We are the purchasing office of a regional education authority, tendering for robotics lessons in secondary schools.
Pupils will program a small tracked robot that avoids obstacles and follows a line.

1. We need 2,000 robots a year, at no more than €160 each without cells.
2. Each robot goes into a storage box of 300 x 220 x 180 mm (length, width, height), leads included. It weighs 1.6 kg at most with cells.
3. It carries 5 kg of pupils' equipment, fixed on top and centred.
4. Free track speed is about 0.3 m/s on full cells. With 5 kg aboard it climbs a 10 degree ramp at 0.15 m/s or more.
5. With 5 kg aboard it crosses a 6 mm cable cover without touching it with anything but the tracks.
6. It reports an obstacle from 0.5 m and tells left, middle and right apart. It uses the sensors of our course: infrared, M18 x 1, 50 mm long, 5 V, range 30 to 800 mm.
7. It follows a 12 mm black line on our white mats.
8. It carries our Uno R3 controller: 68.6 x 53.4 mm, four 3.2 mm holes, headers at 2.54 mm, 7 to 12 V supply. The USB socket stays within reach, and there are outputs for 16 hobby servos.
9. It runs on two protected 18650 cells, 18.4 x 69 mm, 7.4 V together, which we charge outside the robot.
10. Use is indoors on dry floors. The working parts stay in view, and pupils can tension or repair a track and change a wheel or board with hand tools.
11. The maker should be an established light engineering firm with machining, moulding, printing, sheet metal and assembly, and with regular suppliers of castings, pressings, rubber, springs, finishing, motors and circuit boards.

# The design

### What one wheel may have to carry

At the limits the robot weighs 1.6 + 5 = 6.6 kg, or 65 N. Spread over eight road wheels, that is 8.1 N each. Balanced on one pair of wheels over a cable cover, it is 32 N each.

The ramp takes 65 x sin 10° = 11.3 N. I allow a tenth of the weight for drag in the tracks, so each track pulls about 8.9 N. Turning on the spot is harder. The road wheels stand on average 45 mm ahead of or behind the middle. With 152 mm between track centres and friction of 0.5, scrubbing takes 0.5 x 65 x 45 / 152 = 9.6 N per track, or 12.9 N with drag.

### Two motors that don't fit on one axis

A 25 mm gearmotor with its encoder is 72.3 mm long behind its face. Two on one axis need 145 mm between the side plates. The plates stand 94 mm apart and the robot is 193 mm wide, so coaxial motors would make it 244 mm wide, too much for the box. I drive the left track at the front and the right one at the rear. Each motor then lies across the hull opposite the other track's idler.

The frame is a flat deck on two side plates with flanges, all in 2 mm aluminium 5052. In steel the deck alone would add about 0.3 kg and break the mass limit. At 2,000 a year these pieces are laser-cut and the plates folded, with no die to pay for. Both side plates have the same upright outline and fold opposite ways.

### Keeping the tracks down on a cable cover

Rigid wheels would lift the robot onto one pair and let it rock. Instead each road wheel trails on an arm with its own extension spring. A torsion spring round each pivot would need a longer pivot, while an extension spring lies in the plane of the arm.

The spring has 1 mm wire, 4.5 mm mean diameter and 19 coils: 81,500 x 1⁴ / (8 x 4.5³ x 19) = 5.9 N/mm. It is stretched 0.8 mm at rest, which puts 3.4 N on the wheel (4.7 N x 15.2 / 21). The empty robot needs only 1.9 N per wheel, so its arms rest on their lower stops and its height is fixed. With 5 kg the hull sinks about 1.6 mm. The arms allow 8.3 mm, so 6.7 mm remains for a 6 mm cover. At full travel a wheel carries 24 N, and beyond that a 4 mm dowel in the arm meets the end of its slot in the plate.

### Wheels and track from few, repeated pieces

The price favours repetition. One stamped disc serves all 20 places in ten wheels, and one turned axle serves road wheels and idlers. One flat arm turns over to suit either side. Volumes of 40,000 discs and 16,000 arms a year pay for progressive dies.

A one-piece rubber belt would be quieter, but one tear would scrap it. Pupils must be able to repair a track, so it has 65 moulded acetal links a side, on stainless pins. Only the last 3 mm of each pin grips, so a punch can drive it out; I estimate 170 N, still to be tested.

Two horns on each link run between the wheel discs with 0.3 mm play. The sprocket discs stand 2 mm further apart than the wheel discs, so their teeth enter windows in the links while the wheels bear on a strip of web beside the windows.

### Pull and speed at the sprocket

Fourteen teeth at 9.2 mm pitch lay 129 mm of track per turn, at a pitch radius of 20.7 mm. The hardest turn asks 12.9 N x 20.7 mm = 0.27 N m. The chosen 9 V motor, geared 74.83:1, is rated at 0.29 N m. Friction is assumed, so motor heat in laden turns is to be tested.

On full cells it turns at 140 rpm free, or 0.30 m/s. At 7.4 V it runs free at 123 rpm and stalls near 0.63 N m. The ramp takes 0.18 N m, which leaves about 87 rpm, or 0.19 m/s.

A jammed track meets about 0.72 N m on full cells, or 35 N of pull. An idler with both runs tight then carries 70 N, which sizes the axles.

The sprocket hangs on the motor shaft through an aluminium coupling. At a stall the 4 mm shaft sees 35 N x 24.5 mm / 5.2 mm³ = 165 MPa where its flat begins, without torsion, notch or fatigue. An outboard bearing would relieve the motor's bush, but adds a bracket and a bearing on each side. I leave it out for the price. The bush is 6.8 mm long, and its outer edge takes about 14 x 33.3 / 6.8 = 69 N at rated pull. The motor maker must confirm shaft and bush before release, or the outboard bearing goes in.

### Seeing ahead and seeing the line

Three obstacle sensors stand side by side on clear acrylic brackets. Their lenses lie 43 mm behind the front of the tracks. The tracks therefore meet a wall first, and a wall that touches them is still beyond the sensors' 30 mm minimum range.

Two reflective line heads hang on pillars 12 mm above the floor and 18.5 mm apart. A 12 mm line fits between their centres with about 3 mm on each side. The lenses just reach its edges, so each board has a trimmer for its sensitivity.

### Cells, boards and leads

The battery box hangs under the rear of the deck. Under the controller it would lift the boards and their leads, now at 158 mm, by over 20 mm and use up the box's height. The controller sits on short pillars with its USB socket to the left.

A plug-on shield carries two motor bridges, a 16-channel servo driver, a step-up converter for the controller and a separate terminal for servo power. A resettable fuse guards each motor. Leads pass the deck in four grommets with 9 mm bores, large enough for a plug. The obstacle sensors' cables rise together in a band of tape and drop onto their header.

### Building it and taking it apart

Plates, load pillars, power switch, brackets, battery box, controller and line modules go onto the deck first. Arms, springs and idler axles follow, then wheels, motors and sprockets. Each track is wrapped round a slack idler, closed with its last pin and tensioned by sliding the idler in a 20 mm slot. Sensors, shield, leads, cells and load plate come last. Tracks, arms, motors and wiring stay open to view.

### Check against the brief

1. **Volume and price:** the processes suit 2,000 a year. The price is not costed, so €160 isn't shown: every piece and the assembly must be quoted. Repeated stampings, laser-cut frame parts and the missing outboard bearings serve it.
2. **Size and mass:** met on size without the guards, at 273 x 193 x 171 mm with leads, in 300 x 220 x 180 mm. The load plate starts at 91 + 70 = 161 mm and its rim is 10 mm high, which leaves 9 mm of the box's height. Mass is estimated at 1.54 kg without the guards, which leaves 0.06 kg for them. All hexagon pillars are aluminium: in brass they would add 0.09 kg and break the limit at 1.63 kg. The complete robot is to be weighed and tried in the box.
3. **Payload:** not shown yet for the plate; the springs carry 5 kg centred between the end wheels. The boards occupy the middle of the deck, so a load stands on its own plate, on four pillars 70 mm tall that clear the leads. Set on the rear edge of the deck, 5 kg would tip the robot. The plate is therefore rimmed and 128 mm long, and lies wholly between the end wheels' axles, 3 x 45 = 135 mm apart. Two straps hold the load in its middle. The plate is bent from 3 mm clear acrylic. I estimate that it sags 2 mm under 5 kg, and the leads lie 161 - 158 = 3 mm below it. Its creep and the stress at its slots must be worked out before release, and the plate stiffened if needed.
4. **Speed:** 0.30 m/s free, met. The ramp works out at 0.19 m/s at 7.4 V, to be tested, because drag and the grip of hard acetal on a smooth ramp are assumed. Below about 6.3 V it misses 0.15 m/s: the buyer must say whether nearly empty cells count. If they do, it needs stronger motors.
5. **Cable cover:** met at rest, with 10.4 mm under the line heads when laden. Crossing at speed is to be tested.
6. **Obstacles:** the sensors' rated range covers 0.5 m; dark objects are to be tested. The outer 43 mm on each side has no sensor in front of it, and anything well below the 109 mm beam height can be missed. To narrow the side gaps the outer brackets must turn outward. Telling left, middle and right apart at 0.5 m is to be tested, and the buyer asked how low obstacles are.
7. **Line:** to be tested on the mats, empty and laden.
8. **Controller and servos:** met for the board's fit, the USB socket and the 16 outputs; the servos need their own 5 to 6 V supply at the terminal. The cells alone would miss the 7 V minimum in the latter part of each discharge: a diode in the controller's feed takes about 0.4 V, so it would get less than 7 V once the cells fall below 7.4 V. A step-up converter in this feed therefore holds at least 7.5 V until the cells cut out at about 5 V, at some cost in price and board space. One board pillar only supports, since a socket leaves no room for its screw head.
9. **Cells:** met: two in series, in bays 18.8 mm wide and 74 mm long, behind a snap-on lid.
10. **Service:** met for tensioning, wheels and, once the load plate's four screws are out, boards, but the idler screws face the motors with under 16 mm of room and need a stubby key. Driving out a track pin by hand is to be tested.
11. **Maker:** open; a firm with these trades and suppliers has yet to be named.

Other weak spots are wear in the motor bushes, about 1.5 mm of track slack under full load (an estimate), open pinch points at the sprockets, and no emergency stop beyond the power switch. A slack track is to be tested for jumping teeth, and the buyer asked whether a stop is needed besides the switch. On the shield the load plate would cover this switch, so it sits at the rear of the deck, which stays open above. Clear guards, removable with hand tools, must cover the points where the tracks run onto sprockets and idlers. The storage box leaves (220 - 193) / 2 = 13.5 mm a side for them. They have to hang from the deck round the outside of the tracks, and their shape is still to be worked out: fingers must not reach the sprockets behind their edges, a push must not bend them onto the links, and together they may weigh 0.06 kg.

The model that follows doesn't have the guards yet. They hold up its release because pupils could be hurt.

design.py (build123d, millimetres) builds the pieces and their assembly, and ends with product, the parts list, where each made piece names the folder of its shop programs. Its other words: bodies: what moves as one, the first standing still; joins: how the copies of a body hold; joints: a tree, each at 0 in the pose drawn; stops: copies that meet at the end of a range; loops: pins that close a linkage; couples: gears, screws, belts and cables; rolls: how it runs on the floor; springs: their two ends; cables: drawn only; order: each copy with the way it comes from, and how far; show: about six seconds of the product at work; along: threaded on before the wire is fixed; carries: the load of its use; yearly: how many are made in a year; spec: the ratings, loads, sizes and flows of such a product; drives: what moves each axis; tools: tool points with their payload. Part 1 of 3:

FILE: design.py
import math
from functools import cache
from itertools import accumulate

from build123d import *

# The front is toward -y and the robot's left toward +x. Angles about the axles count from +y toward +z.
SIDES = {"left": 1, "right": -1}
SHEET = 2  # deck, side plates, arms and discs
M3_HOLE, M4_HOLE, LEAD_IN = 3.2, 4.3, 0.3

# Frame
PLATE_X = 47  # inner face of a side plate
PLATE_OUT = PLATE_X + SHEET
AXIS_Y, AXIS_Z = 112, 56  # motor axes
DECK_Z = 89  # underside
DECK_TOP = DECK_Z + SHEET
DECK_W, DECK_L, DECK_R, DECK_Y = 145, 212, 13, 5
PLATE_TOP, PLATE_EDGE = 77, 43  # upper and lower edge
NOSE = [(104, 32.5), (126.5, 44.5), (126.5, 66), (118, PLATE_TOP)]
NOSE_R = 10
FLANGE_L, FLANGE_X, BEND_R = 154, 26, 2
FLANGE_SCREWS = [(35, y) for y in (-64, -32, 32, 64)]
LOBE_TOP, LOBE_FOOT, LOBE_DROP = 11.5, 6.5, 7.5  # half widths and depth of the lobe round a pivot
SLOT_W, SLOT_L = 7.2, 20  # takes the motor's boss or the pilot of the idler's spacer
NOSE_HOLES = [(0, 15.5), (0, -15.5), (7, 11.4), (7, -11.4)]  # spare, for other motors
SPARE_PLATE_HOLES = [(45 * k, 58) for k in range(-2, 3)]
SPARE_FLANGE_HOLE = (30, -53)

# Suspension
PIVOTS = [-86.5 + 45 * k for k in range(4)]
PIVOT_Z = 42.5
ARM_GAP = 2  # the flanges of bush and hub
ARM_X = PLATE_OUT + ARM_GAP
ARM_AXLE, ARM_EYE = (21, -18.2), (1, 16.5)  # from the pivot
ARM_HUB_R, ARM_AXLE_R, ARM_EYE_R, HOOK_HOLE = 7.5, 5, 3.2, 2.5
BUSH_D, BUSH_BORE, BUSH_FLANGE_D, BUSH_FLANGE_T = 6, 4.1, 9, 0.8  # the pivot screw clamps it to the plate
BUSH_PLAY, BUSH_END_PLAY = 0.04, 0.2  # greased; the wheel cocks by half a degree at most
HUB_D, HUB_PRESS, HUB_L, HUB_FLANGE_D = 8, 0.04, 5, 10  # pressed into the arm, and turns on the bush
HUB_X = PLATE_OUT + BUSH_FLANGE_T
ARM_RISE = 20  # lifts a wheel by 8.3, so that the arms stop before the line heads can reach the floor
STOP_R, STOP_D, STOP_L, STOP_PRESS = 9.5, 4, 6, 0.02  # a dowel in the upper leg, and a slot in the plate that ends the travel both ways
STOP_PLAY = 0.8  # the dowel clears the slot's sides wherever the bush is clamped on its screw
ANCHOR, ANCHOR_D, ANCHOR_PITCH = (27, 26), 3, 0.5  # the spring's eye screw in the plate, from the pivot
ANCHOR_EYE_D, ANCHOR_EYE_BORE, ANCHOR_EYE_T, ANCHOR_EYE_Z = 4.4, 2.4, 2, 1.3
# 5.9 N/mm: each arm lies on its lower stop with 3.4 N at the wheel, and meets the upper one with 24 N.
# 5 kg on the deck lowers the hull by 1.6, leaves 10 under the line heads, and slackens a track by 1.5
SPRING_D, SPRING_WIRE, SPRING_COILS, SPRING_STRETCH = 5.5, 1, 19, 0.8
HOOK_IN_ARM, HOOK_IN_ANCHOR = 0.45, 1.55  # from the middle of each eye to the crown of the hook that bears on it
SPRING_L = math.dist(ARM_EYE, ANCHOR) - HOOK_IN_ARM + HOOK_IN_ANCHOR
SPRING_X = ARM_X + SHEET / 2

# Wheels
TRACK_X = 76
WHEEL_PILLAR, SPROCKET_PILLAR, PILLAR_AF = 16, 18, 4.7  # the wheels are narrower than the sprockets, and run on the links' web beside the windows
DISC_IN, DISC_OUT = TRACK_X - WHEEL_PILLAR / 2 - SHEET, TRACK_X + WHEEL_PILLAR / 2 + SHEET  # outside faces
WHEEL_R, WHEEL_SCREW_R = 19, 9
WHEEL_SLOT_R, WHEEL_SLOT_W, WHEEL_SLOT_ARC = 12.2, 4.6, 62
WHEEL_TURNS = (10, 45, 70, 0, 60)
BEARING_BORE, BEARING_D, BEARING_W, BEARING_FLANGE_D, BEARING_FLANGE_W, BEARING_RACE = 4, 7, 2.5, 8.2, 0.6, 5.1  # MF74ZZ
BEARING_SEAT = BEARING_D - 0.01  # a light press fit, N7
AXLE_X = ARM_X + SHEET
AXLE_D, AXLE_STEP_D, AXLE_STEP_L = 6, 5, 0.6
AXLE_SHOULDER = DISC_IN - BEARING_FLANGE_W - AXLE_X
JOURNAL_D, WHEEL_END_PLAY = BEARING_BORE - 0.01, 0.4  # a sliding fit; the play takes up the pillars' and discs' tolerances
AXLE_L = DISC_OUT + BEARING_FLANGE_W + WHEEL_END_PLAY - AXLE_X
AXLE_ROOT_TAP, AXLE_TIP_TAP = (4, 0.7, 8.7, 10.8), (2, 0.4, 5.5, 7)  # thread, pitch, tapped and drilled depth
BIG_WASHER_D, BIG_WASHER_T = 16, 2
SPACER_D, SPACER_L, SPACER_BORE, PILOT_D, PILOT_L = 14, AXLE_X - PLATE_OUT, 4.1, SLOT_W - 0.2, SHEET - 0.3  # guides the idler in its slot
WASHER_T = 0.5

# Track link: pins at y = 0 and y = PITCH, the tread toward +z
PITCH, LINKS, TRACK_W = 9.2, 65, 41
KNUCKLE_R, KNUCKLE_W, KNUCKLE_PLAY = 1.7, 4.75, 0.3
HINGE_W, HINGE_BOSS_W = 7 * KNUCKLE_W, 37.4  # over the knuckles, and over the bosses at their ends
PIN_D, PIN_L, PIN_CHAMFER, PIN_SNUG, PIN_FREE, PIN_MOUTH = 1.5, 37, 0.3, 1.55, 1.7, 0.2
PIN_KNURL_D, PIN_KNURL_L = 1.65, 3  # only this end grips, so that a punch drives any pin out with about 170 N
HINGE_BACK, HINGE_WRAP = -36, 55  # how far two links bend, from straight
WEB_T = KNUCKLE_R  # the web lies between the inner face and the pins' plane
GROUSER_H, GROUSER_FOOT, GROUSER_TOP, GROUSER_BEVEL = 3.6, 1.25, 0.8, 1.8
RIB_T, RIB_RISE, RIB_SPLAY = 0.8, 0.3, (1, 2.3)  # a rib stands over the grouser, and runs from there at a slant: its two ends from the middle of its knuckle
WINDOW_X, WINDOW_W = (SPROCKET_PILLAR + SHEET) / 2, 2.6
HORN_T, HORN_L, HORN_H, HORN_TIP_R, HORN_PLAY, HORN_DRAFT = 2, 4, 6.1, 1.2, 0.3, 5
HORN_X = WHEEL_PILLAR / 2 - HORN_PLAY - HORN_T / 2

# Sprocket and coupling. The teeth have the ISO 606 form, with the knuckles as rollers: a flank leaves its seat at 20 degrees to the radius
TEETH, TOOTH_TIP_R, TOOTH_TIP_W, SEAT_R, SEAT_ANGLE = 14, 23.5, 3, 1.8, 140
PITCH_R = PITCH / 2 / math.sin(math.pi / TEETH)
SPROCKET_SCREW_R, SPROCKET_TURN = 11, 41
SPROCKET_WINDOW = (8.2, 15, 56)  # radii and angle
SPROCKET_IN, SPROCKET_OUT = TRACK_X - SPROCKET_PILLAR / 2 - SHEET, TRACK_X + SPROCKET_PILLAR / 2 + SHEET  # outside faces
COUPLING_D, COUPLING_X, COUPLING_CHAMFER = 12, 51, 0.4
COUPLING_L = SPROCKET_OUT - SHEET - COUPLING_X
SPIGOT_D, SPIGOT_AF, SPIGOT_L = 7, 5.6, 1.8  # keys the outer disc
COUPLING_BORE, COUPLING_TAP = (4, 0.2, 10, 11), (4, 0.7, 10.6, 12.7)  # reamed for the motor's shaft, and tapped
SET_SCREW_D, SET_SCREW_Z = 3, 3.5  # its key passes between the plate and the track

# Gearmotor: the standard 25 mm face, two M3 holes 17 apart and a 4 mm shaft with a flat
GEARBOX_D, GEARBOX_L, GEARBOX_FRONT, GEARBOX_BACK = 25, 24, 4.3, 5
MOTOR_HOLES, BOSS_D, BOSS_L = 17, 7, 2.5
SHAFT_D, SHAFT_L, SHAFT_AF, FLAT_L = 4, 12.5, 3.5, 8
CAN_D, CAN_L, ROTOR_SHAFT_D = 24.4, 30.8, 2
CAN_END = -GEARBOX_L - CAN_L
ENCODER_Z, ENCODER_T, MOTOR_L = CAN_END - 1.2, 1.2, 71.5
SOCKET_TILT, TIE_Z, TIE_LEADS = 15, -43, (14.3, 62)  # TIE_LEADS: radius and angle of the folded leads
MESHES = [(12, 22), (12, 20), (10, 22), (10, 22), (10, 22), (10, 23)]  # pinion and wheel, 74.83:1
GEAR_PIN_R, GEAR_PIN_GAP, GEAR_PIN_D, GEAR_W, GEAR_STEP = 6.6, 6.4, 1.5, 2.2, 2.4

# Obstacle sensors, M18 x 1
SENSOR_D, SENSOR_L, SENSOR_Y, SENSOR_Z = 18, 49.5, -93, 109
LENS_D, LENS_L = 16.4, 4
NUT_D, NUT_AF, NUT_RING, NUT_HEX = 24, 21, 4.5, 4
BRACKETS = [(53.5, -65.5), (0, -56.5), (-53.5, -65.5)]  # middle of the front face
BRACKET_W, BRACKET_T, BRACKET_R, BRACKET_FOOT, BRACKET_HOLE = 25, 3, 3, 17, 18.3
BRACKET_SCREW_Y, BRACKET_SCREW_X = 11.5, 7.5

# Line modules: the screw hole at the origin, the head toward -y
LINE_X, LINE_Y, LINE_TOE = 13.5, -77, 15
LINE_PILLARS = (50, 15)
BOARD_T = 1.6
LINE_Z = DECK_Z - WASHER_T - sum(LINE_PILLARS) - BOARD_T
LINE_W, LINE_FRONT, LINE_BACK = 14, -21, 11
GRID = 2.54
HEAD_Y, HEAD_DROP = -16.5, 9.9  # 12 above the floor
HEAD_PINS = [(x, HEAD_Y + y) for x in (-2.75, 2.75) for y in (-GRID / 2, GRID / 2)]
TRIMMER_AT = (-2.8, -8.6)
TRIMMER_PINS = [(TRIMMER_AT[0] + x, TRIMMER_AT[1] + y) for x, y in ((-GRID, -GRID / 2), (0, GRID / 2), (GRID, -GRID / 2))]
LINE_HEADER_Y = 8.5
LINE_HEADER_PINS = [(k * GRID, LINE_HEADER_Y) for k in (-1, 0, 1)]

# Controller and shield: the Uno R3 outline, holes and headers, from the board's middle, with the USB socket toward -x
UNO_L, UNO_W, UNO_AT, UNO_PILLAR = 68.6, 53.4, (2, 2), 7
UNO_HOLES = [(-20.3, -24.2), (-19.1, 24.1), (31.7, -19.1), (31.7, 8.9)]
UNO_HEADERS = [(-4.07, 24.13, 10), (20.31, 24.13, 8), (2.53, -24.13, 8), (22.85, -24.13, 6)]  # middle and ways
USB_Y, JACK_Y, SOCKET_H, HEADER_H = 11.4, -19.1, 8.5, 2.5
UNO_Z = DECK_TOP + UNO_PILLAR
SHIELD_Z = UNO_Z + BOARD_T + SOCKET_H + HEADER_H
TERMINAL_PITCH = 5
TERMINALS = [(-30, -1.5, 180), (30, -13, 0), (30, -1.5, 0), (30, 10, 0)]  # left motor; right motor, battery and servo supply
SWITCH_HEADER, CONVERTER_AT = (-18, -12, 1), (-14, 2)  # the header is one column of three pins
SERVO_HEADER, OBSTACLE_HEADER, LINE_HEADER = (0.5, 16.5, 16), (9, -16, 3), (11, 6, 2)  # middle, and columns of three pins
PIN_SQUARE, SOCKET_SQUARE, PIN_HOLE, TERMINAL_HOLE = 0.64, 0.6, 1, 1.3

# Battery box under the deck
BOX_L, BOX_W, BOX_H, BOX_WALL, BOX_AT = 77, 42, 20.5, 1.5, (-3, 55)
LID_T, LID_SKIRT, LID_PLAY = 1.2, 5, 0.1
CATCH_W, CATCH_T, CATCH_DEPTH, BARB, BARB_L = 8, 1, 6, 0.5, 1.5
CELL_D, CELL_L, CELL_Y, BAY_D = 18.4, 69, 10, 18.8  # protected 18650
BOX_SCREWS, BOX_SINK_D, BOX_FLOOR = [(-18, 0), (18, 0)], 6.7, 2.2  # between the cells

# Deck openings
DECK_CORNER_SLOT, DECK_CORNER_HOLES = (54, 94, 14), [(63.5, 98), (62, 22)]
CABLE_HOLES, CABLE_HOLE_D, GROMMET_BORE = [(18, -34), (-18, -34), (0, 102), (24, 101)], 12, 9  # clear of the boards; a plug passes with a lead beside it
DECK_SLOTS = [(0, LINE_Y, 2 * LINE_X + M3_HOLE + 4), (0, -65, 14), (0, -92, 30)]
DECK_FRONT_HOLES = [(x, -65) for x in (-22, 22)]
DECK_SPARE_HOLES = [(x, y) for x in (-58, 58) for y in (0, 45, 70)] + [(-38, 88)]
SWITCH_AT, SWITCH_D, SWITCH_BUSH, SWITCH_L, SWITCH_TAG = (38, 88), 12, 8, 16, 3  # behind the load plate, open above

# Load plate: it lies between the end wheels' axles, and its pillars clear the leads
LOAD_W, LOAD_L, LOAD_T, LOAD_RIM, LOAD_NOTCH, LOAD_Y = 146, 128, 3, 10, 7, 2
LOAD_PILLAR, LOAD_PILLARS = 70, [(x, y) for x in (-63, 63) for y in (-34, 54)]
LOAD_Z = DECK_TOP + LOAD_PILLAR
STRAP_W, STRAP_T, STRAP_X, STRAP_Y = 16, 1.2, 35, 54

# Leads
SENSOR_CABLE_D, TAPE_AT, TAPE_SLOPE, TAPE_L, TAPE_T = 3, (-8, 53, 142), 130, 12, 0.3  # the tape gathers the three obstacle sensors' cables
BUNDLE_R = SENSOR_CABLE_D / math.sqrt(3)

BASE = (Align.CENTER, Align.CENTER, Align.MIN)
HANG = (Align.CENTER, Align.CENTER, Align.MAX)


def polar(radius, angle, centre=(0, 0)):
    return centre[0] + radius * math.cos(math.radians(angle)), centre[1] + radius * math.sin(math.radians(angle))


def bearing_of(a, b):
    return math.degrees(math.atan2(b[1] - a[1], b[0] - a[0]))


def on_deck(at, turn, points):
    return [polar(math.hypot(*p), bearing_of((0, 0), p) + turn, at) for p in points]


def pin_grid(x, y, columns, rows=1):
    return [(x + (i - (columns - 1) / 2) * GRID, y + (j - (rows - 1) / 2) * GRID) for i in range(columns) for j in range(rows)]


def terminal_pins(x, y):
    return [(x, y - TERMINAL_PITCH / 2), (x, y + TERMINAL_PITCH / 2)]


def belt_of(*circles):
    """The outline round two circles (centre, radius)."""
    (a, ra), (b, rb) = circles
    way, open_by = bearing_of(a, b), math.degrees(math.acos((ra - rb) / math.dist(a, b)))
    with BuildSketch() as outline:
        with BuildLine():
            ThreePointArc(polar(ra, way + open_by, a), polar(ra, way + 180, a), polar(ra, way - open_by, a))
            Line(polar(ra, way - open_by, a), polar(rb, way - open_by, b))
            ThreePointArc(polar(rb, way - open_by, b), polar(rb, way, b), polar(rb, way + open_by, b))
            Line(polar(rb, way + open_by, b), polar(ra, way + open_by, a))
        make_face()
    return outline.sketch


def corners(sketch, points):
    return [v for v in sketch.vertices() if any(math.dist((v.X, v.Y), p) < 0.01 for p in points)]


def blind_hole(plane, tap):
    """A tapped or reamed hole at its full diameter, with the drill's hole and point below it."""
    d, pitch, tapped, drilled = tap
    core = (d - pitch) / 2
    with BuildPart() as hole:
        with BuildSketch(Plane(plane.origin, plane.x_dir, -plane.y_dir)):
            Polygon((0, 0), (0, -drilled - 0.6 * core), (core, -drilled), (core, -tapped), (d / 2, -tapped), (d / 2, 0), align=None)
        revolve(axis=Axis(plane.origin, plane.z_dir))
    return hole.part


# ---------------------------------------------------------------- frame

UNO_SCREWS = on_deck(UNO_AT, 180, UNO_HOLES)  # the second lies too near a socket for a screw's head, so the board only rests on that pillar
BATTERY_SCREWS = on_deck(BOX_AT, 90, BOX_SCREWS)
DECK_SCREWS = [(s * x, y) for s in (1, -1) for x, y in FLANGE_SCREWS]
BRACKET_SCREWS = [(x + k * BRACKET_SCREW_X, y + BRACKET_SCREW_Y) for (x, y), pair in zip(BRACKETS, ((0, 1), (-1, 1), (-1, 0))) for k in pair]


def deck_outline():
    with BuildSketch() as deck:
        with Locations((0, DECK_Y)):
            RectangleRounded(DECK_W, DECK_L, DECK_R)
        with Locations(*DECK_SCREWS, *BRACKET_SCREWS, *UNO_SCREWS, *BATTERY_SCREWS, *DECK_FRONT_HOLES, *DECK_SPARE_HOLES, *LOAD_PILLARS):
            Circle(M3_HOLE / 2, mode=Mode.SUBTRACT)
        for x, y in DECK_CORNER_HOLES:
            with Locations((0, DECK_Y)), GridLocations(2 * x, 2 * y, 2, 2):
                Circle(M4_HOLE / 2, mode=Mode.SUBTRACT)
        x, y, length = DECK_CORNER_SLOT
        with Locations(*[Location((i * x, DECK_Y + j * y), -45 * i * j) for i in (1, -1) for j in (1, -1)]):
            SlotOverall(length, M3_HOLE, mode=Mode.SUBTRACT)
        for x, y, length in DECK_SLOTS:
            with Locations((x, y)):
                SlotOverall(length, M3_HOLE, mode=Mode.SUBTRACT)
        with Locations(SWITCH_AT):
            Circle(SWITCH_D / 2 + 0.1, mode=Mode.SUBTRACT)
        with Locations(*CABLE_HOLES):
            Circle(CABLE_HOLE_D / 2, mode=Mode.SUBTRACT)
    return deck.sketch


def make_deck():
    with BuildPart() as deck:
        extrude(deck_outline(), SHEET)
    return deck.part


ANCHORS = [(y + ANCHOR[0], PIVOT_Z + ANCHOR[1]) for y in PIVOTS]
BEND_Z = DECK_Z - SHEET - BEND_R  # where the wall ends and the bend begins
REAR_CORNER = (PIVOTS[-1] + LOBE_TOP + 3, PLATE_EDGE)
LEG_ANGLE = bearing_of((0, 0), ARM_EYE)


def wall_outline(anchors=ANCHORS):
    """The upright part of a side plate, in y and z."""
    lobes = [[(y - LOBE_TOP, PLATE_EDGE), (y - LOBE_FOOT, PIVOT_Z - LOBE_DROP), (y + LOBE_FOOT, PIVOT_Z - LOBE_DROP), (y + LOBE_TOP, PLATE_EDGE)] for y in PIVOTS]
    lobes[0][0] = (PIVOTS[0] - LOBE_FOOT - 2, PIVOT_Z - 5)
    front = [(-y, z) for y, z in reversed(NOSE)]
    steps = [(FLANGE_L / 2, PLATE_TOP), (-FLANGE_L / 2, PLATE_TOP)]
    spare = math.degrees(STOP_PLAY / 2 / STOP_R)  # the slot's play is at its sides only
    with BuildSketch() as wall:
        Polygon(*front, *[p for lobe in lobes for p in lobe], REAR_CORNER, *NOSE, steps[0], (FLANGE_L / 2, BEND_Z), (-FLANGE_L / 2, BEND_Z), steps[1], align=None)
        fillet(corners(wall, front + NOSE), NOSE_R)
        fillet(corners(wall, [p for lobe in lobes for p in lobe[1:3]] + steps), 3)
        fillet(corners(wall, [p for lobe in lobes for p in (lobe[0], lobe[3])]), 1.5)
        with Locations(*[(y, PIVOT_Z) for y in PIVOTS], *SPARE_PLATE_HOLES):
            Circle(M4_HOLE / 2, mode=Mode.SUBTRACT)
        for y in PIVOTS:
            with BuildLine(mode=Mode.PRIVATE):
                path = CenterArc((y, PIVOT_Z), STOP_R, LEG_ANGLE + spare, ARM_RISE - 2 * spare)
            SlotArc(path, STOP_D + STOP_PLAY, mode=Mode.SUBTRACT)
        for at in anchors:
            with Locations(at):
                Circle(ANCHOR_D / 2, mode=Mode.SUBTRACT)
        with Locations((-AXIS_Y, AXIS_Z), (AXIS_Y, AXIS_Z)):
            SlotOverall(SLOT_L, SLOT_W, mode=Mode.SUBTRACT)
            with GridLocations(0, MOTOR_HOLES, 1, 2):
                Circle(M3_HOLE / 2, mode=Mode.SUBTRACT)
        with Locations(*[(end * (AXIS_Y + y), AXIS_Z + z) for end in (1, -1) for y, z in NOSE_HOLES]):
            Circle(M3_HOLE / 2, mode=Mode.SUBTRACT)
    return wall.sketch


def flange_outline(side):
    """The flat of the flange, in x and y; on the right it also passes two of the controller's screws."""
    root = PLATE_X - BEND_R
    with BuildSketch() as flange:
        with Locations((side * (root + FLANGE_X) / 2, 0)):
            Rectangle(root - FLANGE_X, FLANGE_L)
        fillet([v for v in flange.vertices() if abs(v.X) < root - 1], 4)
        with Locations(*[(x, y) for x, y in DECK_SCREWS + UNO_SCREWS if side * x > FLANGE_X], (side * SPARE_FLANGE_HOLE[0], SPARE_FLANGE_HOLE[1])):
            Circle(M3_HOLE / 2, mode=Mode.SUBTRACT)
    return flange.sketch


def side_plate(side):
    wall, flange = wall_outline(), flange_outline(side)
    with BuildPart() as plate:
        with BuildSketch(Plane.YZ.offset(side * PLATE_X)):
            add(wall)
        extrude(amount=side * SHEET)
        with BuildSketch(Plane.XZ):
            with Locations((side * (PLATE_X - BEND_R), BEND_Z)):
                Circle(BEND_R + SHEET)
                Circle(BEND_R, mode=Mode.SUBTRACT)
                Rectangle(10, 10, align=(Align.MIN if side > 0 else Align.MAX, Align.MIN), mode=Mode.INTERSECT)
        extrude(amount=FLANGE_L / 2, both=True)
        with BuildSketch(Plane.XY.offset(DECK_Z - SHEET)):
            add(flange)
        extrude(amount=SHEET)
    return plate.part


def make_left_side_plate():
    return side_plate(1)


def make_right_side_plate():
    return side_plate(-1)


# ---------------------------------------------------------------- suspension and wheels

STOP_AT = polar(STOP_R, LEG_ANGLE)
STOP_SEAT = STOP_D - STOP_PRESS


def arm_outline(allowance=0):
    """The seats of hub and dowel are smaller by the reamer's allowance."""
    legs = [belt_of(((0, 0), ARM_HUB_R), end) for end in ((ARM_AXLE, ARM_AXLE_R), (ARM_EYE, ARM_EYE_R))]
    with BuildSketch() as arm:
        add(legs)
        fillet(arm.vertices().sort_by_distance((ARM_HUB_R, 3, 0))[0], 4)
        Circle((HUB_D - allowance) / 2, mode=Mode.SUBTRACT)
        with Locations(STOP_AT):
            Circle((STOP_SEAT - allowance) / 2, mode=Mode.SUBTRACT)
        with Locations(ARM_AXLE):
            Circle(M4_HOLE / 2, mode=Mode.SUBTRACT)
        with Locations(ARM_EYE):
            Circle(HOOK_HOLE / 2, mode=Mode.SUBTRACT)
    return arm.sketch


def make_swing_arm():
    with BuildPart() as arm:
        extrude(arm_outline(), SHEET)
    return arm.part


BUSH_L = BUSH_FLANGE_T + HUB_L + BUSH_END_PLAY
HUB_FLANGE_T = ARM_X - HUB_X


def make_pivot_bush():
    with BuildPart() as bush:
        Cylinder(BUSH_FLANGE_D / 2, BUSH_FLANGE_T, align=BASE)
        Cylinder((BUSH_D - BUSH_PLAY) / 2, BUSH_L, align=BASE)
        chamfer(bush.edges().group_by(Axis.Z)[-1], LEAD_IN)
        Hole(BUSH_BORE / 2)
    return bush.part


def make_pivot_hub():
    with BuildPart() as hub:
        Cylinder(HUB_FLANGE_D / 2, HUB_FLANGE_T, align=BASE)
        Cylinder((HUB_D + HUB_PRESS) / 2, HUB_L, align=BASE)
        chamfer(hub.edges().group_by(Axis.Z)[-1], LEAD_IN)
        with Locations(Plane.YX):
            CounterSinkHole(BUSH_D / 2, BUSH_D / 2 + LEAD_IN, counter_sink_angle=90)
    return hub.part


def make_idler_spacer():
    """Its shoulder lies on z = 0, and the pilot points down."""
    with BuildPart() as spacer:
        Cylinder(SPACER_D / 2, SPACER_L, align=BASE)
        Cylinder(PILOT_D / 2, PILOT_L, align=HANG)
        chamfer(spacer.edges().group_by(Axis.Z)[0], LEAD_IN)
        Hole(SPACER_BORE / 2)
    return spacer.part


def make_spring():
    # The coils as a tube, with a hook at each end, open toward +x
    mean = (SPRING_D - SPRING_WIRE) / 2
    with BuildPart() as spring:
        with Locations((0, 0, SPRING_L / 2)):
            Cylinder(SPRING_D / 2, SPRING_L - 4 * mean + SPRING_WIRE)
        Hole(SPRING_D / 2 - SPRING_WIRE)
        for z, way in ((mean, 1), (SPRING_L - mean, -1)):
            with BuildSketch(Plane.XY.offset(z)):
                with Locations((mean, 0)):
                    Circle(SPRING_WIRE / 2)
            revolve(axis=Axis((0, 0, z), (0, way, 0)), revolution_arc=260)
            with Locations((0, 0, z + way * (mean + 0.2))):
                Box(2 * mean, SPRING_WIRE + 0.2, SPRING_WIRE + 0.2)  # the last coil, bent across
        Cylinder(SPRING_D, SPRING_L, align=BASE, mode=Mode.INTERSECT)  # the fitted length runs between the middles of the wire
    return spring.part


def make_spring_anchor():
    """An eye screw; the spring pulls along its x."""
    with BuildPart() as anchor:
        Cylinder(ANCHOR_D / 2, SHEET, align=HANG)
        Cylinder(2.5, 0.2, align=BASE)
        with BuildSketch(Plane.YZ):
            with Locations((0, ANCHOR_EYE_Z)):
                Circle(ANCHOR_EYE_D / 2)
                Circle(ANCHOR_EYE_BORE / 2, mode=Mode.SUBTRACT)
            Rectangle(5, 5, align=(Align.CENTER, Align.MIN), mode=Mode.INTERSECT)
        extrude(amount=ANCHOR_EYE_T / 2, both=True)
    return anchor.part


def make_axle():
    root_hole, tip_hole = blind_hole(Plane.YX, AXLE_ROOT_TAP), blind_hole(Plane.XY.offset(AXLE_L), AXLE_TIP_TAP)
    with BuildPart() as axle:
        Cylinder(AXLE_D / 2, AXLE_SHOULDER - AXLE_STEP_L, align=BASE)
        Cylinder(AXLE_STEP_D / 2, AXLE_SHOULDER, align=BASE)  # bears on the inner ring only
        Cylinder(JOURNAL_D / 2, AXLE_L, align=BASE)
        chamfer(axle.edges().group_by(Axis.Z)[-1], LEAD_IN)
        add([root_hole, tip_hole], mode=Mode.SUBTRACT)
    return axle.part


def wheel_outline(seat_d=BEARING_SEAT):
    with BuildSketch() as disc:
        Circle(WHEEL_R)
        Circle(seat_d / 2, mode=Mode.SUBTRACT)
        with PolarLocations(WHEEL_SCREW_R, 3):
            Circle(M3_HOLE / 2, mode=Mode.SUBTRACT)
        for middle in (60, 180, 300):
            with BuildLine(mode=Mode.PRIVATE):
                path = CenterArc((0, 0), WHEEL_SLOT_R, middle - WHEEL_SLOT_ARC / 2, WHEEL_SLOT_ARC)
            SlotArc(path, WHEEL_SLOT_W, mode=Mode.SUBTRACT)
    return disc.sketch


def make_wheel_disc():
    with BuildPart() as disc:
        extrude(wheel_outline(), SHEET)
        with Locations((0, 0, SHEET)):
            CounterSinkHole(BEARING_SEAT / 2, BEARING_SEAT / 2 + LEAD_IN, counter_sink_angle=90)
    return disc.part


def make_bearing_outer_ring():
    # With its balls and shields in one
    with BuildPart() as ring:
        Cylinder(BEARING_FLANGE_D / 2, BEARING_FLANGE_W, align=BASE)
        Cylinder(BEARING_D / 2, BEARING_W - BEARING_FLANGE_W, align=HANG)
        Hole(BEARING_RACE / 2 + 0.05)
        with Locations((0, 0, BEARING_FLANGE_W), (0, 0, BEARING_FLANGE_W - BEARING_W)):
            Cylinder(BEARING_D / 2 - 0.4, 0.4, mode=Mode.SUBTRACT)  # the shields lie back
    return ring.part


def make_bearing_inner_ring():
    with BuildPart() as ring:
        with Locations((0, 0, BEARING_FLANGE_W)):
            Cylinder(BEARING_RACE / 2, BEARING_W, align=HANG)
        Hole(BEARING_BORE / 2)
    return ring.part


def sprocket_outline():
    """Teeth, windows and pillar holes; a tooth stands on +x."""
    step, half_tip = 360 / TEETH, math.degrees(TOOTH_TIP_W / 2 / TOOTH_TIP_R)
    inner, outer, angle = SPROCKET_WINDOW
    with BuildSketch() as window:
        Circle(outer)
        Circle(inner, mode=Mode.SUBTRACT)
        Polygon((0, 0), polar(2 * outer, -angle / 2), polar(2 * outer, angle / 2), align=None, mode=Mode.INTERSECT)
        fillet(window.vertices(), 1)
    with BuildSketch() as disc:
        with BuildLine():
            for k in range(TEETH):
                gap = (k + 0.5) * step
                seat = ThreePointArc(*[polar(SEAT_R, gap + 180 + side * SEAT_ANGLE / 2, polar(PITCH_R, gap)) for side in (1, 0, -1)])
                tip = Line(polar(TOOTH_TIP_R, k * step - half_tip), polar(TOOTH_TIP_R, k * step + half_tip))
                TangentArc(seat @ 0, tip @ 1, tangent=-(seat % 0))
                TangentArc(seat @ 1, polar(TOOTH_TIP_R, (k + 1) * step - half_tip), tangent=seat % 1)
        make_face()
        with PolarLocations(SPROCKET_SCREW_R, 3):
            Circle(M3_HOLE / 2, mode=Mode.SUBTRACT)
        with PolarLocations(0, 3, 60):
            add(window.sketch, mode=Mode.SUBTRACT)
    return disc.sketch


def make_outer_sprocket_disc():
    outline = sprocket_outline()
    with BuildPart() as disc:
        extrude(outline, SHEET)
        with BuildSketch():  # keyed to the coupling's flats
            Circle(SPIGOT_D / 2 + 0.1)
            Rectangle(SPIGOT_AF + 0.2, 2 * SPIGOT_D, mode=Mode.INTERSECT)
        extrude(amount=SHEET, mode=Mode.SUBTRACT)
    return disc.part


def make_inner_sprocket_disc():
    outline = sprocket_outline()
    with BuildPart() as disc:
        extrude(outline, SHEET)
        Hole(COUPLING_D / 2 + 0.1)
    return disc.part


def make_coupling():
    holes = [blind_hole(Plane.YX, COUPLING_BORE), blind_hole(Plane.XY.offset(COUPLING_L + SPIGOT_L), COUPLING_TAP)]
    with BuildPart() as coupling:
        Cylinder(COUPLING_D / 2, COUPLING_L, align=BASE)
        chamfer(coupling.edges().filter_by(GeomType.CIRCLE), COUPLING_CHAMFER)
        with BuildSketch(Plane.XY.offset(COUPLING_L)):
            Circle(SPIGOT_D / 2)
            Rectangle(SPIGOT_AF, 2 * SPIGOT_D, mode=Mode.INTERSECT)
        extrude(amount=SPIGOT_L)
        add(holes, mode=Mode.SUBTRACT)
        with BuildSketch(Plane.YZ):
            with Locations((0, SET_SCREW_Z)):
                Circle(SET_SCREW_D / 2)
        extrude(amount=COUPLING_D, mode=Mode.SUBTRACT)
    return coupling.part


# ---------------------------------------------------------------- track

GROUSER_Z = KNUCKLE_R + 0.2  # its underside clears the next link's knuckles
SNUG_KNUCKLES = [k * KNUCKLE_W for k in (-3, -1, 1, 3)]
FREE_KNUCKLES = [k * KNUCKLE_W for k in (-2, 0, 2)]


def make_track_link():
    clear = KNUCKLE_R + 0.25
    half = HINGE_W / 2 - KNUCKLE_PLAY / 2
    rib_l = PITCH - clear - 0.1
    ribs = [[x + s * splay for splay in RIB_SPLAY] for x in SNUG_KNUCKLES for s in (-1, 1)][1:-1] + [[s * (half - RIB_T / 2)] * 2 for s in (-1, 1)]
    with BuildPart() as link:
        with Locations((0, PITCH / 2, -KNUCKLE_R)):
            Box(TRACK_W, PITCH - 2 * clear, WEB_T, align=BASE)  # web and wings
        for xs, y, way in ((SNUG_KNUCKLES, 0, 1), (FREE_KNUCKLES, PITCH, -1)):
            with Locations(*[(x, y, 0) for x in xs]):
                Cylinder(KNUCKLE_R, KNUCKLE_W - KNUCKLE_PLAY, rotation=(0, 90, 0))
                with Locations((0, way * clear / 2, -KNUCKLE_R)):
                    Box(KNUCKLE_W - KNUCKLE_PLAY, clear, WEB_T, align=BASE)
        with GridLocations(HINGE_BOSS_W / 2 + half, 0, 2, 1):
            Cylinder(KNUCKLE_R, HINGE_BOSS_W / 2 - half, rotation=(0, 90, 0))  # bosses round the pin's ends
        with BuildSketch(Plane.YZ):  # grouser, with bevelled ends
            Polygon((-GROUSER_FOOT, GROUSER_Z), (GROUSER_FOOT, GROUSER_Z), (GROUSER_TOP, GROUSER_H - RIB_RISE), (-GROUSER_TOP, GROUSER_H - RIB_RISE), align=None)
        extrude(amount=half, both=True)
        with Locations(*[(x, 0, 0) for x in SNUG_KNUCKLES]):
            Box(KNUCKLE_W - KNUCKLE_PLAY, 2 * GROUSER_FOOT, GROUSER_Z, align=BASE)
        for start, end in ribs:
            with BuildSketch(Plane((start, 0, 0), (end - start, rib_l, 0), (rib_l, start - end, 0))):
                Polygon((-0.7, 0), (rib_l, 0), (rib_l, 0.5), (2.6, 1.8), (GROUSER_TOP, GROUSER_H), (-0.7, GROUSER_H), align=None)
            extrude(amount=RIB_T / 2, both=True)
        with BuildSketch(Plane.XZ):
            for s in (1, -1):
                Polygon(*[(s * x, z) for x, z in ((half, GROUSER_H - GROUSER_BEVEL), (half, GROUSER_H), (half - GROUSER_BEVEL, GROUSER_H))][::s], align=None)
        extrude(amount=PITCH, both=True, mode=Mode.SUBTRACT)
        with BuildSketch(Plane.XY.offset(-KNUCKLE_R).reverse()):  # guide horns, between the wheel discs
            with Locations((HORN_X, -PITCH / 2), (-HORN_X, -PITCH / 2)):
                Rectangle(HORN_T, HORN_L)
        extrude(amount=HORN_H - KNUCKLE_R, taper=HORN_DRAFT)
        fillet(link.edges().group_by(Axis.Z)[0].filter_by(Axis.X), HORN_TIP_R)
        with BuildSketch(Plane.XY.offset(-KNUCKLE_R)):  # windows for the sprocket's teeth
            with Locations((WINDOW_X, PITCH / 2), (-WINDOW_X, PITCH / 2)):
                Rectangle(WINDOW_W, PITCH - 2 * KNUCKLE_R)
        extrude(amount=WEB_T, mode=Mode.SUBTRACT)
        with BuildSketch(Plane.YZ):  # the seat of a tooth is the bare knuckle
            with Locations((PITCH - KNUCKLE_R, -KNUCKLE_R)):
                Rectangle(KNUCKLE_R, KNUCKLE_R, align=(Align.MIN, Align.MIN))
            with Locations((PITCH, 0)):
                Circle(KNUCKLE_R, mode=Mode.SUBTRACT)
        relief = extrude(amount=WINDOW_W / 2, both=True, mode=Mode.PRIVATE)
        with GridLocations(2 * WINDOW_X, 0, 2, 1):
            add(relief, mode=Mode.SUBTRACT)
        with BuildSketch(Plane.YZ):
            Circle(PIN_SNUG / 2)
            with Locations((PITCH, 0)):
                Circle(PIN_FREE / 2)
        extrude(amount=TRACK_W, both=True, mode=Mode.SUBTRACT)
        chamfer([e for e in link.edges().filter_by(GeomType.CIRCLE) if e.radius < PIN_FREE / 2 and abs(e.arc_center.X) > half + 1], PIN_MOUTH)
    return link.part


def make_track_pin():
    """Its +x end is upset and knurled, and goes in last."""
    with BuildPart() as pin:
        Cylinder(PIN_D / 2, PIN_L, rotation=(0, 90, 0))
        with Locations(((PIN_L - PIN_KNURL_L) / 2, 0, 0)):
            Cylinder(PIN_KNURL_D / 2, PIN_KNURL_L, rotation=(0, 90, 0))
        ends = pin.edges().filter_by(GeomType.CIRCLE).group_by(Axis.X)
        chamfer(ends[0] + ends[-1], PIN_CHAMFER)
    return pin.part


SPROCKET_TURNS = {1: SPROCKET_TURN, -1: 180 - SPROCKET_TURN}
AXLES = [(y + ARM_AXLE[0], PIVOT_Z + ARM_AXLE[1]) for y in PIVOTS]


def track_pins(side, idler_y, turn=0):
    """LINKS + 1 pins, a pitch apart, from a seat of the sprocket round the wheels, which touch the links' flat webs."""
    run_r = WHEEL_R + KNUCKLE_R
    sprocket, idler = ((-side * AXIS_Y, AXIS_Z), PITCH_R), ((side * idler_y, AXIS_Z), math.hypot(run_r, PITCH / 2))
    road = [((y + end * PITCH, z - run_r), 0) for end, (y, z) in ((-1, AXLES[0]), (1, AXLES[-1]))]  # the track leaves the floor a link beyond the end axles
    wheels = [sprocket, *road, idler] if side > 0 else [sprocket, idler, *road]
    wheels += wheels[:2]
    angle, spans = SPROCKET_TURNS[side] + side * 4.5 * 360 / TEETH + turn, []
    for (a, ra), (b, rb) in zip(wheels, wheels[1:]):
        leave = bearing_of(a, b) - math.degrees(math.acos((ra - rb) / math.dist(a, b)))
        wrap, start, end = (leave - angle) % 360, polar(ra, leave, a), polar(rb, leave, b)
        spans.append((math.radians(wrap) * ra, lambda t, a=a, ra=ra, angle=angle, wrap=wrap: polar(ra, angle + t * wrap, a)))
        spans.append((math.dist(start, end), lambda t, start=start, end=end: tuple(p + t * (q - p) for p, q in zip(start, end))))
        angle = leave
    ends = list(accumulate(length for length, _ in spans))

    def point(s):
        k = next(k for k, end in enumerate(ends) if s <= end)
        return spans[k][1](1 - (ends[k] - s) / spans[k][0])

    pins, s = [point(0)], 0
    for _ in range(LINKS):
        s += PITCH
        for _ in range(6):
            s += PITCH - math.dist(pins[-1], point(s))
        pins.append(point(s))
    return pins


def taut_idler(side, turn=0):
    """Where the idler would stand for the last pin to meet the first."""
    y = AXIS_Y
    for _ in range(12):
        pins = track_pins(side, y, turn)
        y += (math.dist(pins[1], pins[0]) - math.dist(pins[1], pins[-1])) / 2
    return y


@cache
def hinge_angles(side, part=0):
    """The bend of a track at each pin, when it has moved on by a part of a pitch."""
    turn = part * 360 / TEETH
    pins = track_pins(side, taut_idler(side, turn), turn)
    ways = [bearing_of(a, b) for a, b in zip(pins, pins[1:])]
    return [(ways[k] - ways[k - 1] + 180) % 360 - 180 for k in range(LINKS)]


IDLER_Y = {s: min(taut_idler(s, k / 8 * 360 / TEETH) for k in range(8)) for s in SIDES.values()}  # clamped where the track is tightest within a pitch
TRACK_PINS = {s: track_pins(s, taut_idler(s)) for s in SIDES.values()}


# ---------------------------------------------------------------- gearmotor (bought): the face on z = 0, the shaft toward +z

PIN_SPREAD = 2 * math.degrees(math.asin(GEAR_PIN_GAP / 2 / GEAR_PIN_R))
GEAR_PINS = [polar(GEAR_PIN_R, 180 + s * PIN_SPREAD / 2) for s in (-1, 1)]
GEAR_AXES = [(0, 0), *[GEAR_PINS[k % 2] for k in range(len(MESHES) - 1)], (0, 0)]  # rotor, five compound gears, output


def gear_level(mesh):
    return -GEARBOX_L + GEARBOX_BACK + 0.2 + mesh * GEAR_STEP


def gear_outline(mesh, wheel):
    """A mesh's pinion, with a tooth toward its wheel, or the wheel, with a gap toward its pinion."""
    a, b, teeth = GEAR_AXES[mesh], GEAR_AXES[mesh + 1], MESHES[mesh][wheel]
    module = 2 * math.dist(a, b) / sum(MESHES[mesh])
    first = bearing_of(b, a) + 180 / teeth if wheel else bearing_of(a, b)
    flank = [(-1.2, 0.62 if teeth < 15 else 0.85), (0, 0.68), (0.8, 0.3)]  # height and half thickness, in modules
    tooth = [(teeth / 2 + h, -w) for h, w in flank] + [(teeth / 2 + h, w) for h, w in reversed(flank)]
    with BuildSketch() as gear:
        Polygon(*[polar(r * module, first + 360 * k / teeth + math.degrees(w / r)) for k in range(teeth) for r, w in tooth], align=None)
    return gear.sketch


def make_gearbox():
    room = GEARBOX_L - GEARBOX_FRONT - GEARBOX_BACK
    with BuildPart() as box:
        Cylinder(GEARBOX_D / 2, GEARBOX_L, align=HANG)
        chamfer(box.edges().filter_by(GeomType.CIRCLE), 0.3)
        with BuildSketch(Plane.XZ):  # seams between the sleeve and the end plates
            with Locations((GEARBOX_D / 2, -GEARBOX_FRONT), (GEARBOX_D / 2, GEARBOX_BACK - GEARBOX_L)):
                Rectangle(0.3, 0.25)
        revolve(axis=Axis.Z, mode=Mode.SUBTRACT)
        Cylinder(BOSS_D / 2, BOSS_L, align=BASE)
        with Locations((0, 0, -GEARBOX_FRONT)):
            Cylinder(GEARBOX_D / 2 - 0.6, room, align=HANG, mode=Mode.SUBTRACT)
            with Locations(*GEAR_PINS):
                Cylinder(GEAR_PIN_D / 2, room, align=HANG)
            with Locations(polar(9.3, 40), polar(9.3, -40)):
                Cylinder(1.8, room, align=HANG)  # posts
        Cylinder(SHAFT_D / 2 + 0.03, 2 * GEARBOX_FRONT, mode=Mode.SUBTRACT)
        with Locations((0, 0, -GEARBOX_L)):
            Cylinder(3.2, GEARBOX_BACK, align=BASE, mode=Mode.SUBTRACT)
        with GridLocations(0, MOTOR_HOLES, 1, 2):
            Cylinder(1.5, GEARBOX_FRONT, align=HANG, mode=Mode.SUBTRACT)
    return box.part


def compound_gear(k):
    wheel, pinion = gear_outline(k - 1, 1), gear_outline(k, 0)
    with BuildPart() as gear:
        extrude(wheel, GEAR_W)
        extrude(pinion, GEAR_STEP + GEAR_W)
        Hole(GEAR_PIN_D / 2 + 0.03)
    return gear.part


def make_first_gear():
    return compound_gear(1)


def make_second_gear():
    return compound_gear(2)


def make_third_gear():
    return compound_gear(3)


def make_fourth_gear():
    return compound_gear(4)


def make_fifth_gear():
    return compound_gear(5)


def make_output_shaft():
    last = len(MESHES) - 1
    wheel = gear_outline(last, 1)
    with BuildPart() as shaft:
        with BuildSketch(Plane.XY.offset(gear_level(last))):
            add(wheel)
        extrude(amount=GEAR_W)
        with Locations((0, 0, SHAFT_L)):
            Cylinder(SHAFT_D / 2, SHAFT_L - gear_level(last), align=HANG)
        chamfer(shaft.edges().group_by(Axis.Z)[-1], 0.3)
        with Locations(Location((*polar(SHAFT_AF, SPROCKET_TURN), SHAFT_L), SPROCKET_TURN)):
            Box(SHAFT_D, SHAFT_D, FLAT_L, align=HANG, mode=Mode.SUBTRACT)
    return shaft.part


def make_motor_can():
    with BuildPart() as can:
        with Locations((0, 0, -GEARBOX_L)):
            Cylinder(CAN_D / 2, CAN_L, align=HANG)
        fillet(can.edges().filter_by(GeomType.CIRCLE), 0.6)
        with Locations((0, 0, -GEARBOX_L)):
            Cylinder(3.2, 2, align=BASE)  # front bush
        with Locations((0, 0, -GEARBOX_L - 1)):
            Cylinder(CAN_D / 2 - 0.8, CAN_L - 3, align=HANG, mode=Mode.SUBTRACT)
        with Locations((0, 0, CAN_END + 4)), GridLocations(14.2, 0, 2, 1):
            Box(9, 2, 4)  # brushes
        Hole(ROTOR_SHAFT_D / 2 + 0.03)
        with Locations((0, 0, -GEARBOX_L - 2)), PolarLocations(CAN_D / 2 + 0.9, 6, 30):
            Sphere(1.3, mode=Mode.SUBTRACT)  # staking marks
        with BuildSketch(Plane.XZ):  # seam of the end bell
            with Locations((CAN_D / 2, CAN_END + 2.8)):
                Rectangle(0.3, 0.25)
        revolve(axis=Axis.Z, mode=Mode.SUBTRACT)
    return can.part


def make_motor_magnet():
    with BuildPart() as magnet:
        with BuildSketch(Plane.XY.offset(-GEARBOX_L - 3)):
            Circle(CAN_D / 2 - 0.8)
            Circle(8.4, mode=Mode.SUBTRACT)
            Polygon((0, 0), polar(40, -65), polar(40, 65), align=None, mode=Mode.INTERSECT)
        extrude(amount=-19)
    return magnet.part


def make_motor_rotor():
    pinion = gear_outline(0, 0)
    with BuildPart() as rotor:
        with Locations((0, 0, gear_level(0) + GEAR_W)):
            Cylinder(ROTOR_SHAFT_D / 2, MOTOR_L + gear_level(0) - 3, align=HANG)
        with BuildSketch(Plane.XY.offset(gear_level(0))):
            add(pinion)
        extrude(amount=GEAR_W)
        with Locations((0, 0, -GEARBOX_L - 5)):
            Cylinder(8, 15, align=HANG)  # three-slot armature
            with PolarLocations(7.5, 3):
                Box(3, 1.8, 15, align=HANG, mode=Mode.SUBTRACT)
        with Locations((0, 0, -GEARBOX_L - 2)):
            Cylinder(5.8, 21, align=HANG)  # windings
        with Locations((0, 0, CAN_END + 2.2)):
            Cylinder(2.55, 5.6, align=BASE)  # commutator
        with Locations((0, 0, ENCODER_Z - ENCODER_T - 4)):
            Cylinder(6, 3, align=HANG)  # the encoder's magnet
    return rotor.part


SOCKET_Z = ENCODER_Z - ENCODER_T
SOCKET_W, SOCKET_T, SOCKET_FROM, SOCKET_TO = 14, 5, 8, 15


def make_encoder_board():
    with BuildPart() as board:
        with Locations((0, 0, ENCODER_Z)):
            Cylinder(CAN_D / 2 - 0.2, ENCODER_T, align=HANG)
            with GridLocations(18.3, 0, 2, 1):
                Box(0.5, 2, CAN_END - ENCODER_Z, align=BASE)  # the motor's tags
        Hole(3)
        with Locations((0, 0, SOCKET_Z)), PolarLocations(7.6, 2, 235, 180):
            Box(1.5, 4, 7, align=HANG)  # Hall switches
    return board.part


def make_encoder_cap():
    with BuildPart() as cap:
        with Locations((0, 0, SOCKET_Z)):
            Cylinder(CAN_D / 2, MOTOR_L + SOCKET_Z, align=HANG)
        fillet(cap.edges().group_by(Axis.Z)[0], 1)
        with Locations((0, 0, -MOTOR_L)):
            Cone(2, 3.5, 0.8, align=HANG)  # over the rotor's shaft
        with Locations((0, 0, SOCKET_Z)):
            Cylinder(CAN_D / 2 - 1, MOTOR_L + SOCKET_Z - 1, align=HANG, mode=Mode.SUBTRACT)
        with Locations(Location((0, 0, SOCKET_Z), SOCKET_TILT)), Locations((0, SOCKET_TO, 0)):
            Box(SOCKET_W + 0.2, 2 * (SOCKET_TO - SOCKET_FROM) + 0.2, SOCKET_T + 0.1, align=HANG, mode=Mode.SUBTRACT)
    return cap.part


def make_motor_socket():
    """JST PH, six ways, with its plug."""
    with BuildPart() as socket:
        with Locations(Location((0, 0, SOCKET_Z), SOCKET_TILT)):
            with Locations((0, (SOCKET_FROM + SOCKET_TO) / 2, 0)):
                Box(SOCKET_W, SOCKET_TO - SOCKET_FROM, SOCKET_T, align=HANG)
            with Locations((0, SOCKET_TO + 1, -0.8)):
                Box(SOCKET_W - 1, 2, SOCKET_T - 1.6, align=HANG)
            with Locations((0, SOCKET_TO - 1, -SOCKET_T)):
                Box(SOCKET_W - 6, 5, 1, mode=Mode.SUBTRACT)
    return socket.part


def make_cable_tie():
    # Two ties in a row, round the can and the folded encoder leads, as one band
    leads = polar(*TIE_LEADS)
    outer, inner = (belt_of(((0, 0), CAN_D / 2 + t), (leads, 1.9 + t)) for t in (0.9, 0))
    with BuildPart() as tie:
        extrude(outer, 1.1, both=True)
        for radius, angle in ((CAN_D / 2, 192), (TIE_LEADS[0] + 1.9, TIE_LEADS[1])):
            with Locations(Location((*polar(radius + 1.9, angle), 0), angle + 10)):
                Box(3.2, 4.2, 4)
                with Locations((3.5, 0)):
                    Box(4.4, 0.9, 2.2)
        extrude(inner, 3, both=True, mode=Mode.SUBTRACT)
    return tie.part

# ---------------------------------------------------------------- sensors

def make_sensor_bracket():
    """The front face on y = 0, the foot on z = 0."""
    height, outer = SENSOR_Z - DECK_TOP, BRACKET_R + BRACKET_T
    with BuildPart() as bracket:
        with BuildSketch(Plane.YZ):
            Polygon((0, 0), (BRACKET_FOOT, 0), (BRACKET_FOOT, BRACKET_T), (BRACKET_T, BRACKET_T), (BRACKET_T, height), (0, height), align=None)
        extrude(amount=BRACKET_W / 2, both=True)
        fillet(bracket.edges().filter_by(Axis.X).sort_by_distance((0, 0, 0))[0], outer)
        fillet(bracket.edges().filter_by(Axis.X).sort_by_distance((0, BRACKET_T, BRACKET_T))[0], BRACKET_R)
        with BuildSketch(Plane.XZ):
            with Locations((0, height)):
                Circle(BRACKET_W / 2)
        extrude(amount=-BRACKET_T)
        with BuildSketch(Plane.XZ):
            with Locations((0, height)):
                Circle(BRACKET_HOLE / 2)  # M18 sensor
        extrude(amount=-BRACKET_T, mode=Mode.SUBTRACT)
        with Locations(*[(k * BRACKET_SCREW_X, BRACKET_SCREW_Y) for k in (-1, 0, 1)]):
            Hole(M3_HOLE / 2)
    return bracket.part


def make_sensor_barrel():
    """The lens end on z = 0, the body toward -z."""
    with BuildPart() as barrel:
        with Locations((0, 0, -LENS_L)):
            Cylinder(SENSOR_D / 2, SENSOR_L - LENS_L, align=HANG)
        chamfer(barrel.edges().filter_by(GeomType.CIRCLE), 0.8)
        with Locations((0, 0, -SENSOR_L)):
            with Locations((0, -3.5)):
                Cylinder(2.6, 2, align=HANG)  # cable outlet
            with Locations((3, 3.5)):
                Cylinder(1.6, 1.5, align=BASE, mode=Mode.SUBTRACT)  # range trimmer
            with Locations((-3, 3.5)):
                Cylinder(1.4, 0.6, align=HANG)  # lamp
    return barrel.part


def make_sensor_lens():
    with BuildPart() as lens:
        Cylinder(LENS_D / 2, LENS_L, align=HANG)
        fillet(lens.edges().group_by(Axis.Z)[-1], 0.4)
        Cylinder(LENS_D / 2 - 1.1, 2.2, align=HANG, mode=Mode.SUBTRACT)
        with BuildSketch(Plane.XZ, mode=Mode.PRIVATE) as section:
            with BuildLine():
                Polyline((0, -0.8), (0, -2.2), (3.1, -2.2))
                RadiusArc((3.1, -2.2), (0, -0.8), -4.2)
            make_face()
        dome = revolve(section.sketch, Axis.Z, mode=Mode.PRIVATE)
        with PolarLocations(3.3, 2, 60):
            add(dome)  # emitter and receiver
    return lens.part


def make_sensor_nut():
    with BuildPart() as nut:
        with BuildSketch(Plane.XY.offset(NUT_RING)):
            RegularPolygon(NUT_AF / 2, 6, major_radius=False)
            Circle(NUT_D / 2 - 0.5, mode=Mode.INTERSECT)
        extrude(amount=NUT_HEX)
        with BuildSketch():
            Polygon(*[polar(NUT_D / 2 - 0.4 * (k % 2), 3.75 * k) for k in range(96)], align=None)  # knurl
        extrude(amount=NUT_RING)
        Hole(SENSOR_D / 2)
    return nut.part


def make_line_module():
    with BuildPart() as board:
        with Locations((0, (LINE_FRONT + LINE_BACK) / 2)):
            Box(LINE_W, LINE_BACK - LINE_FRONT, BOARD_T, align=BASE)
        Hole(M3_HOLE / 2)
        with Locations(*HEAD_PINS, *TRIMMER_PINS, *LINE_HEADER_PINS):
            Hole(PIN_HOLE / 2)
    return board.part


def legs(points, low, high, width=PIN_SQUARE):
    with Locations(*[(x, y, low) for x, y in points]):
        Box(width, width, high - low, align=BASE)


def make_line_head():
    """TCRT5000, hanging on its leads, with the emitter toward +x."""
    top = 5.6 - HEAD_DROP
    with BuildPart() as head:
        with Locations((0, HEAD_Y, top)):
            Box(10.2, 5.8, 3.6, align=HANG)
        chamfer(head.edges().group_by(Axis.Z)[0].filter_by(Axis.Y), 1.2)
        with Locations((0, HEAD_Y, -HEAD_DROP)):
            Box(0.8, 5.8, 2, align=BASE)  # light barrier
            with GridLocations(4, 0, 2, 1):
                Cylinder(1.5, 2, align=BASE)
        fillet(head.edges().filter_by(GeomType.CIRCLE).group_by(Axis.Z)[0], 1.2)
        with Locations((0, HEAD_Y, top)):
            with GridLocations(0, 4.9, 1, 2):
                Box(1.2, 0.9, 3.6, align=BASE)  # latches
            with Locations((-4.6, 2.4)):
                Cylinder(0.4, 2.4, align=BASE)  # peg
        legs(HEAD_PINS, top, BOARD_T + 1)
    return head.part


def make_trimmer():
    with BuildPart() as trimmer:
        with Locations((*TRIMMER_AT, BOARD_T)):
            Box(7, 6.8, 4.6, align=BASE)
        with Locations((*TRIMMER_AT, BOARD_T + 4.6)):
            Cylinder(1.6, 0.4, align=BASE)
            Box(2.6, 0.6, 1.6, mode=Mode.SUBTRACT)
            Box(0.6, 2.6, 1.6, mode=Mode.SUBTRACT)
        legs(TRIMMER_PINS, -1, BOARD_T)
    return trimmer.part


def make_angled_header():
    with BuildPart() as header:
        with Locations((0, LINE_HEADER_Y + 0.8, BOARD_T)):
            Box(3 * GRID, HEADER_H + 1.6, GRID, align=BASE)
        legs(LINE_HEADER_PINS, -1, BOARD_T)
        with Locations(*[(x, y + 5.8, BOARD_T + GRID / 2) for x, y in LINE_HEADER_PINS]):
            Box(PIN_SQUARE, 6, PIN_SQUARE)
    return header.part


PLUG_L = 14
LINE_PLUG_Y = LINE_HEADER_Y + 1.6 + HEADER_H / 2


def make_jumper_plug():
    with BuildPart() as plug:
        Box(GRID - 0.04, 3 * GRID, PLUG_L, align=BASE)
        with GridLocations(0, GRID, 1, 3):
            Box(SOCKET_SQUARE, SOCKET_SQUARE, 7, align=BASE, mode=Mode.SUBTRACT)
            with Locations((GRID / 2, 0, 7)):
                Box(0.6, 1.4, 3, mode=Mode.SUBTRACT)  # the contact's latch window
    return plug.part


def make_cable_tape():
    with BuildPart() as tape:
        Cylinder(BUNDLE_R + SENSOR_CABLE_D / 2 + TAPE_T, TAPE_L)
        Hole(BUNDLE_R + SENSOR_CABLE_D / 2)
    return tape.part


# ---------------------------------------------------------------- controller (bought) and shield

def make_controller_board():
    with BuildPart() as board:
        with BuildSketch():
            RectangleRounded(UNO_L, UNO_W, 1.5)
            with Locations(*UNO_HOLES):
                Circle(M3_HOLE / 2, mode=Mode.SUBTRACT)
        extrude(amount=BOARD_T)
    return board.part


def make_controller_parts():
    """Sockets, jack and chips, which stand on the board's top."""
    with BuildPart() as parts:
        for x, y, ways in UNO_HEADERS:
            with Locations((x, y)):
                Box(ways * GRID, GRID, SOCKET_H, align=BASE)
            with Locations(*[(*p, SOCKET_H) for p in pin_grid(x, y, ways)]):
                Box(SOCKET_SQUARE, SOCKET_SQUARE, 7, align=HANG, mode=Mode.SUBTRACT)
        with Locations((-UNO_L / 2 - 1.8, JACK_Y)):  # 5.5 x 2.1 power jack
            Box(3.5, 9, 10.8, align=(Align.MIN, Align.CENTER, Align.MIN))
            Box(13.2, 9, 6.3, align=(Align.MIN, Align.CENTER, Align.MIN))
        with Locations(Location((-UNO_L / 2 - 1.8, JACK_Y, 6.3), (0, 90, 0))):
            Cylinder(4.1, 13.2, align=BASE)
            Cylinder(3.1, 9.5, align=BASE, mode=Mode.SUBTRACT)
            with Locations((0, 0, 1.5)):
                Cylinder(1, 8, align=BASE)
        for x, y, length, width, height in ((10, -10, 35.5, 9.8, 7), (-14.5, 8, 5, 5, 1), (-26, -9, 6.5, 3.5, 1.6), (-29, 22.5, 6, 6, 3.5)):
            with Locations((x, y)):
                Box(length, width, height, align=BASE)  # processor, USB bridge, regulator, reset button
        with Locations((-18, -17), (-11.3, -17)):
            Cylinder(3.1, 5.6, align=BASE)  # capacitors
    return parts.part


def make_usb_socket():
    """USB type B."""
    with BuildPart() as socket:
        with Locations((-UNO_L / 2 - 6.3, USB_Y, 5.4)):
            Box(16.2, 12, 10.8, align=(Align.MIN, Align.CENTER, Align.CENTER))
        with BuildSketch(Plane.YZ.offset(-UNO_L / 2 - 6.3)) as mouth:
            with Locations((USB_Y, 5.4)):
                Rectangle(8.45, 7.8)
            chamfer(mouth.vertices().group_by(Axis.Y)[-1], 1.4)
            with Locations((USB_Y, 5.4)):
                Rectangle(5.6, 3.2, mode=Mode.SUBTRACT)
        extrude(amount=9, mode=Mode.SUBTRACT)
    return socket.part


def make_shield():
    strips = [p for header in UNO_HEADERS for p in pin_grid(*header)]
    blocks = [p for header in (SERVO_HEADER, OBSTACLE_HEADER, LINE_HEADER, SWITCH_HEADER) for p in pin_grid(*header, 3)]
    with BuildPart() as board:
        with BuildSketch():
            RectangleRounded(UNO_L, UNO_W, 1.5)
            with Locations(*strips, *blocks, *pin_grid(*CONVERTER_AT, 3)):
                Circle(PIN_HOLE / 2, mode=Mode.SUBTRACT)
            with Locations(*[p for x, y, _ in TERMINALS for p in terminal_pins(x, y)]):
                Circle(TERMINAL_HOLE / 2, mode=Mode.SUBTRACT)
        extrude(amount=BOARD_T)
    return board.part


def pin_header(columns, rows):
    """2.54 pitch; the bar stands on z = 0 and the tails point down."""
    with BuildPart() as header:
        Box(columns * GRID, rows * GRID, HEADER_H, align=BASE)
        legs(pin_grid(0, 0, columns, rows), -BOARD_T - 1, HEADER_H + 6)
    return header.part


def make_ten_pin_strip():
    return pin_header(10, 1)


def make_eight_pin_strip():
    return pin_header(8, 1)


def make_six_pin_strip():
    return pin_header(6, 1)


def make_servo_header():
    return pin_header(SERVO_HEADER[2], 3)
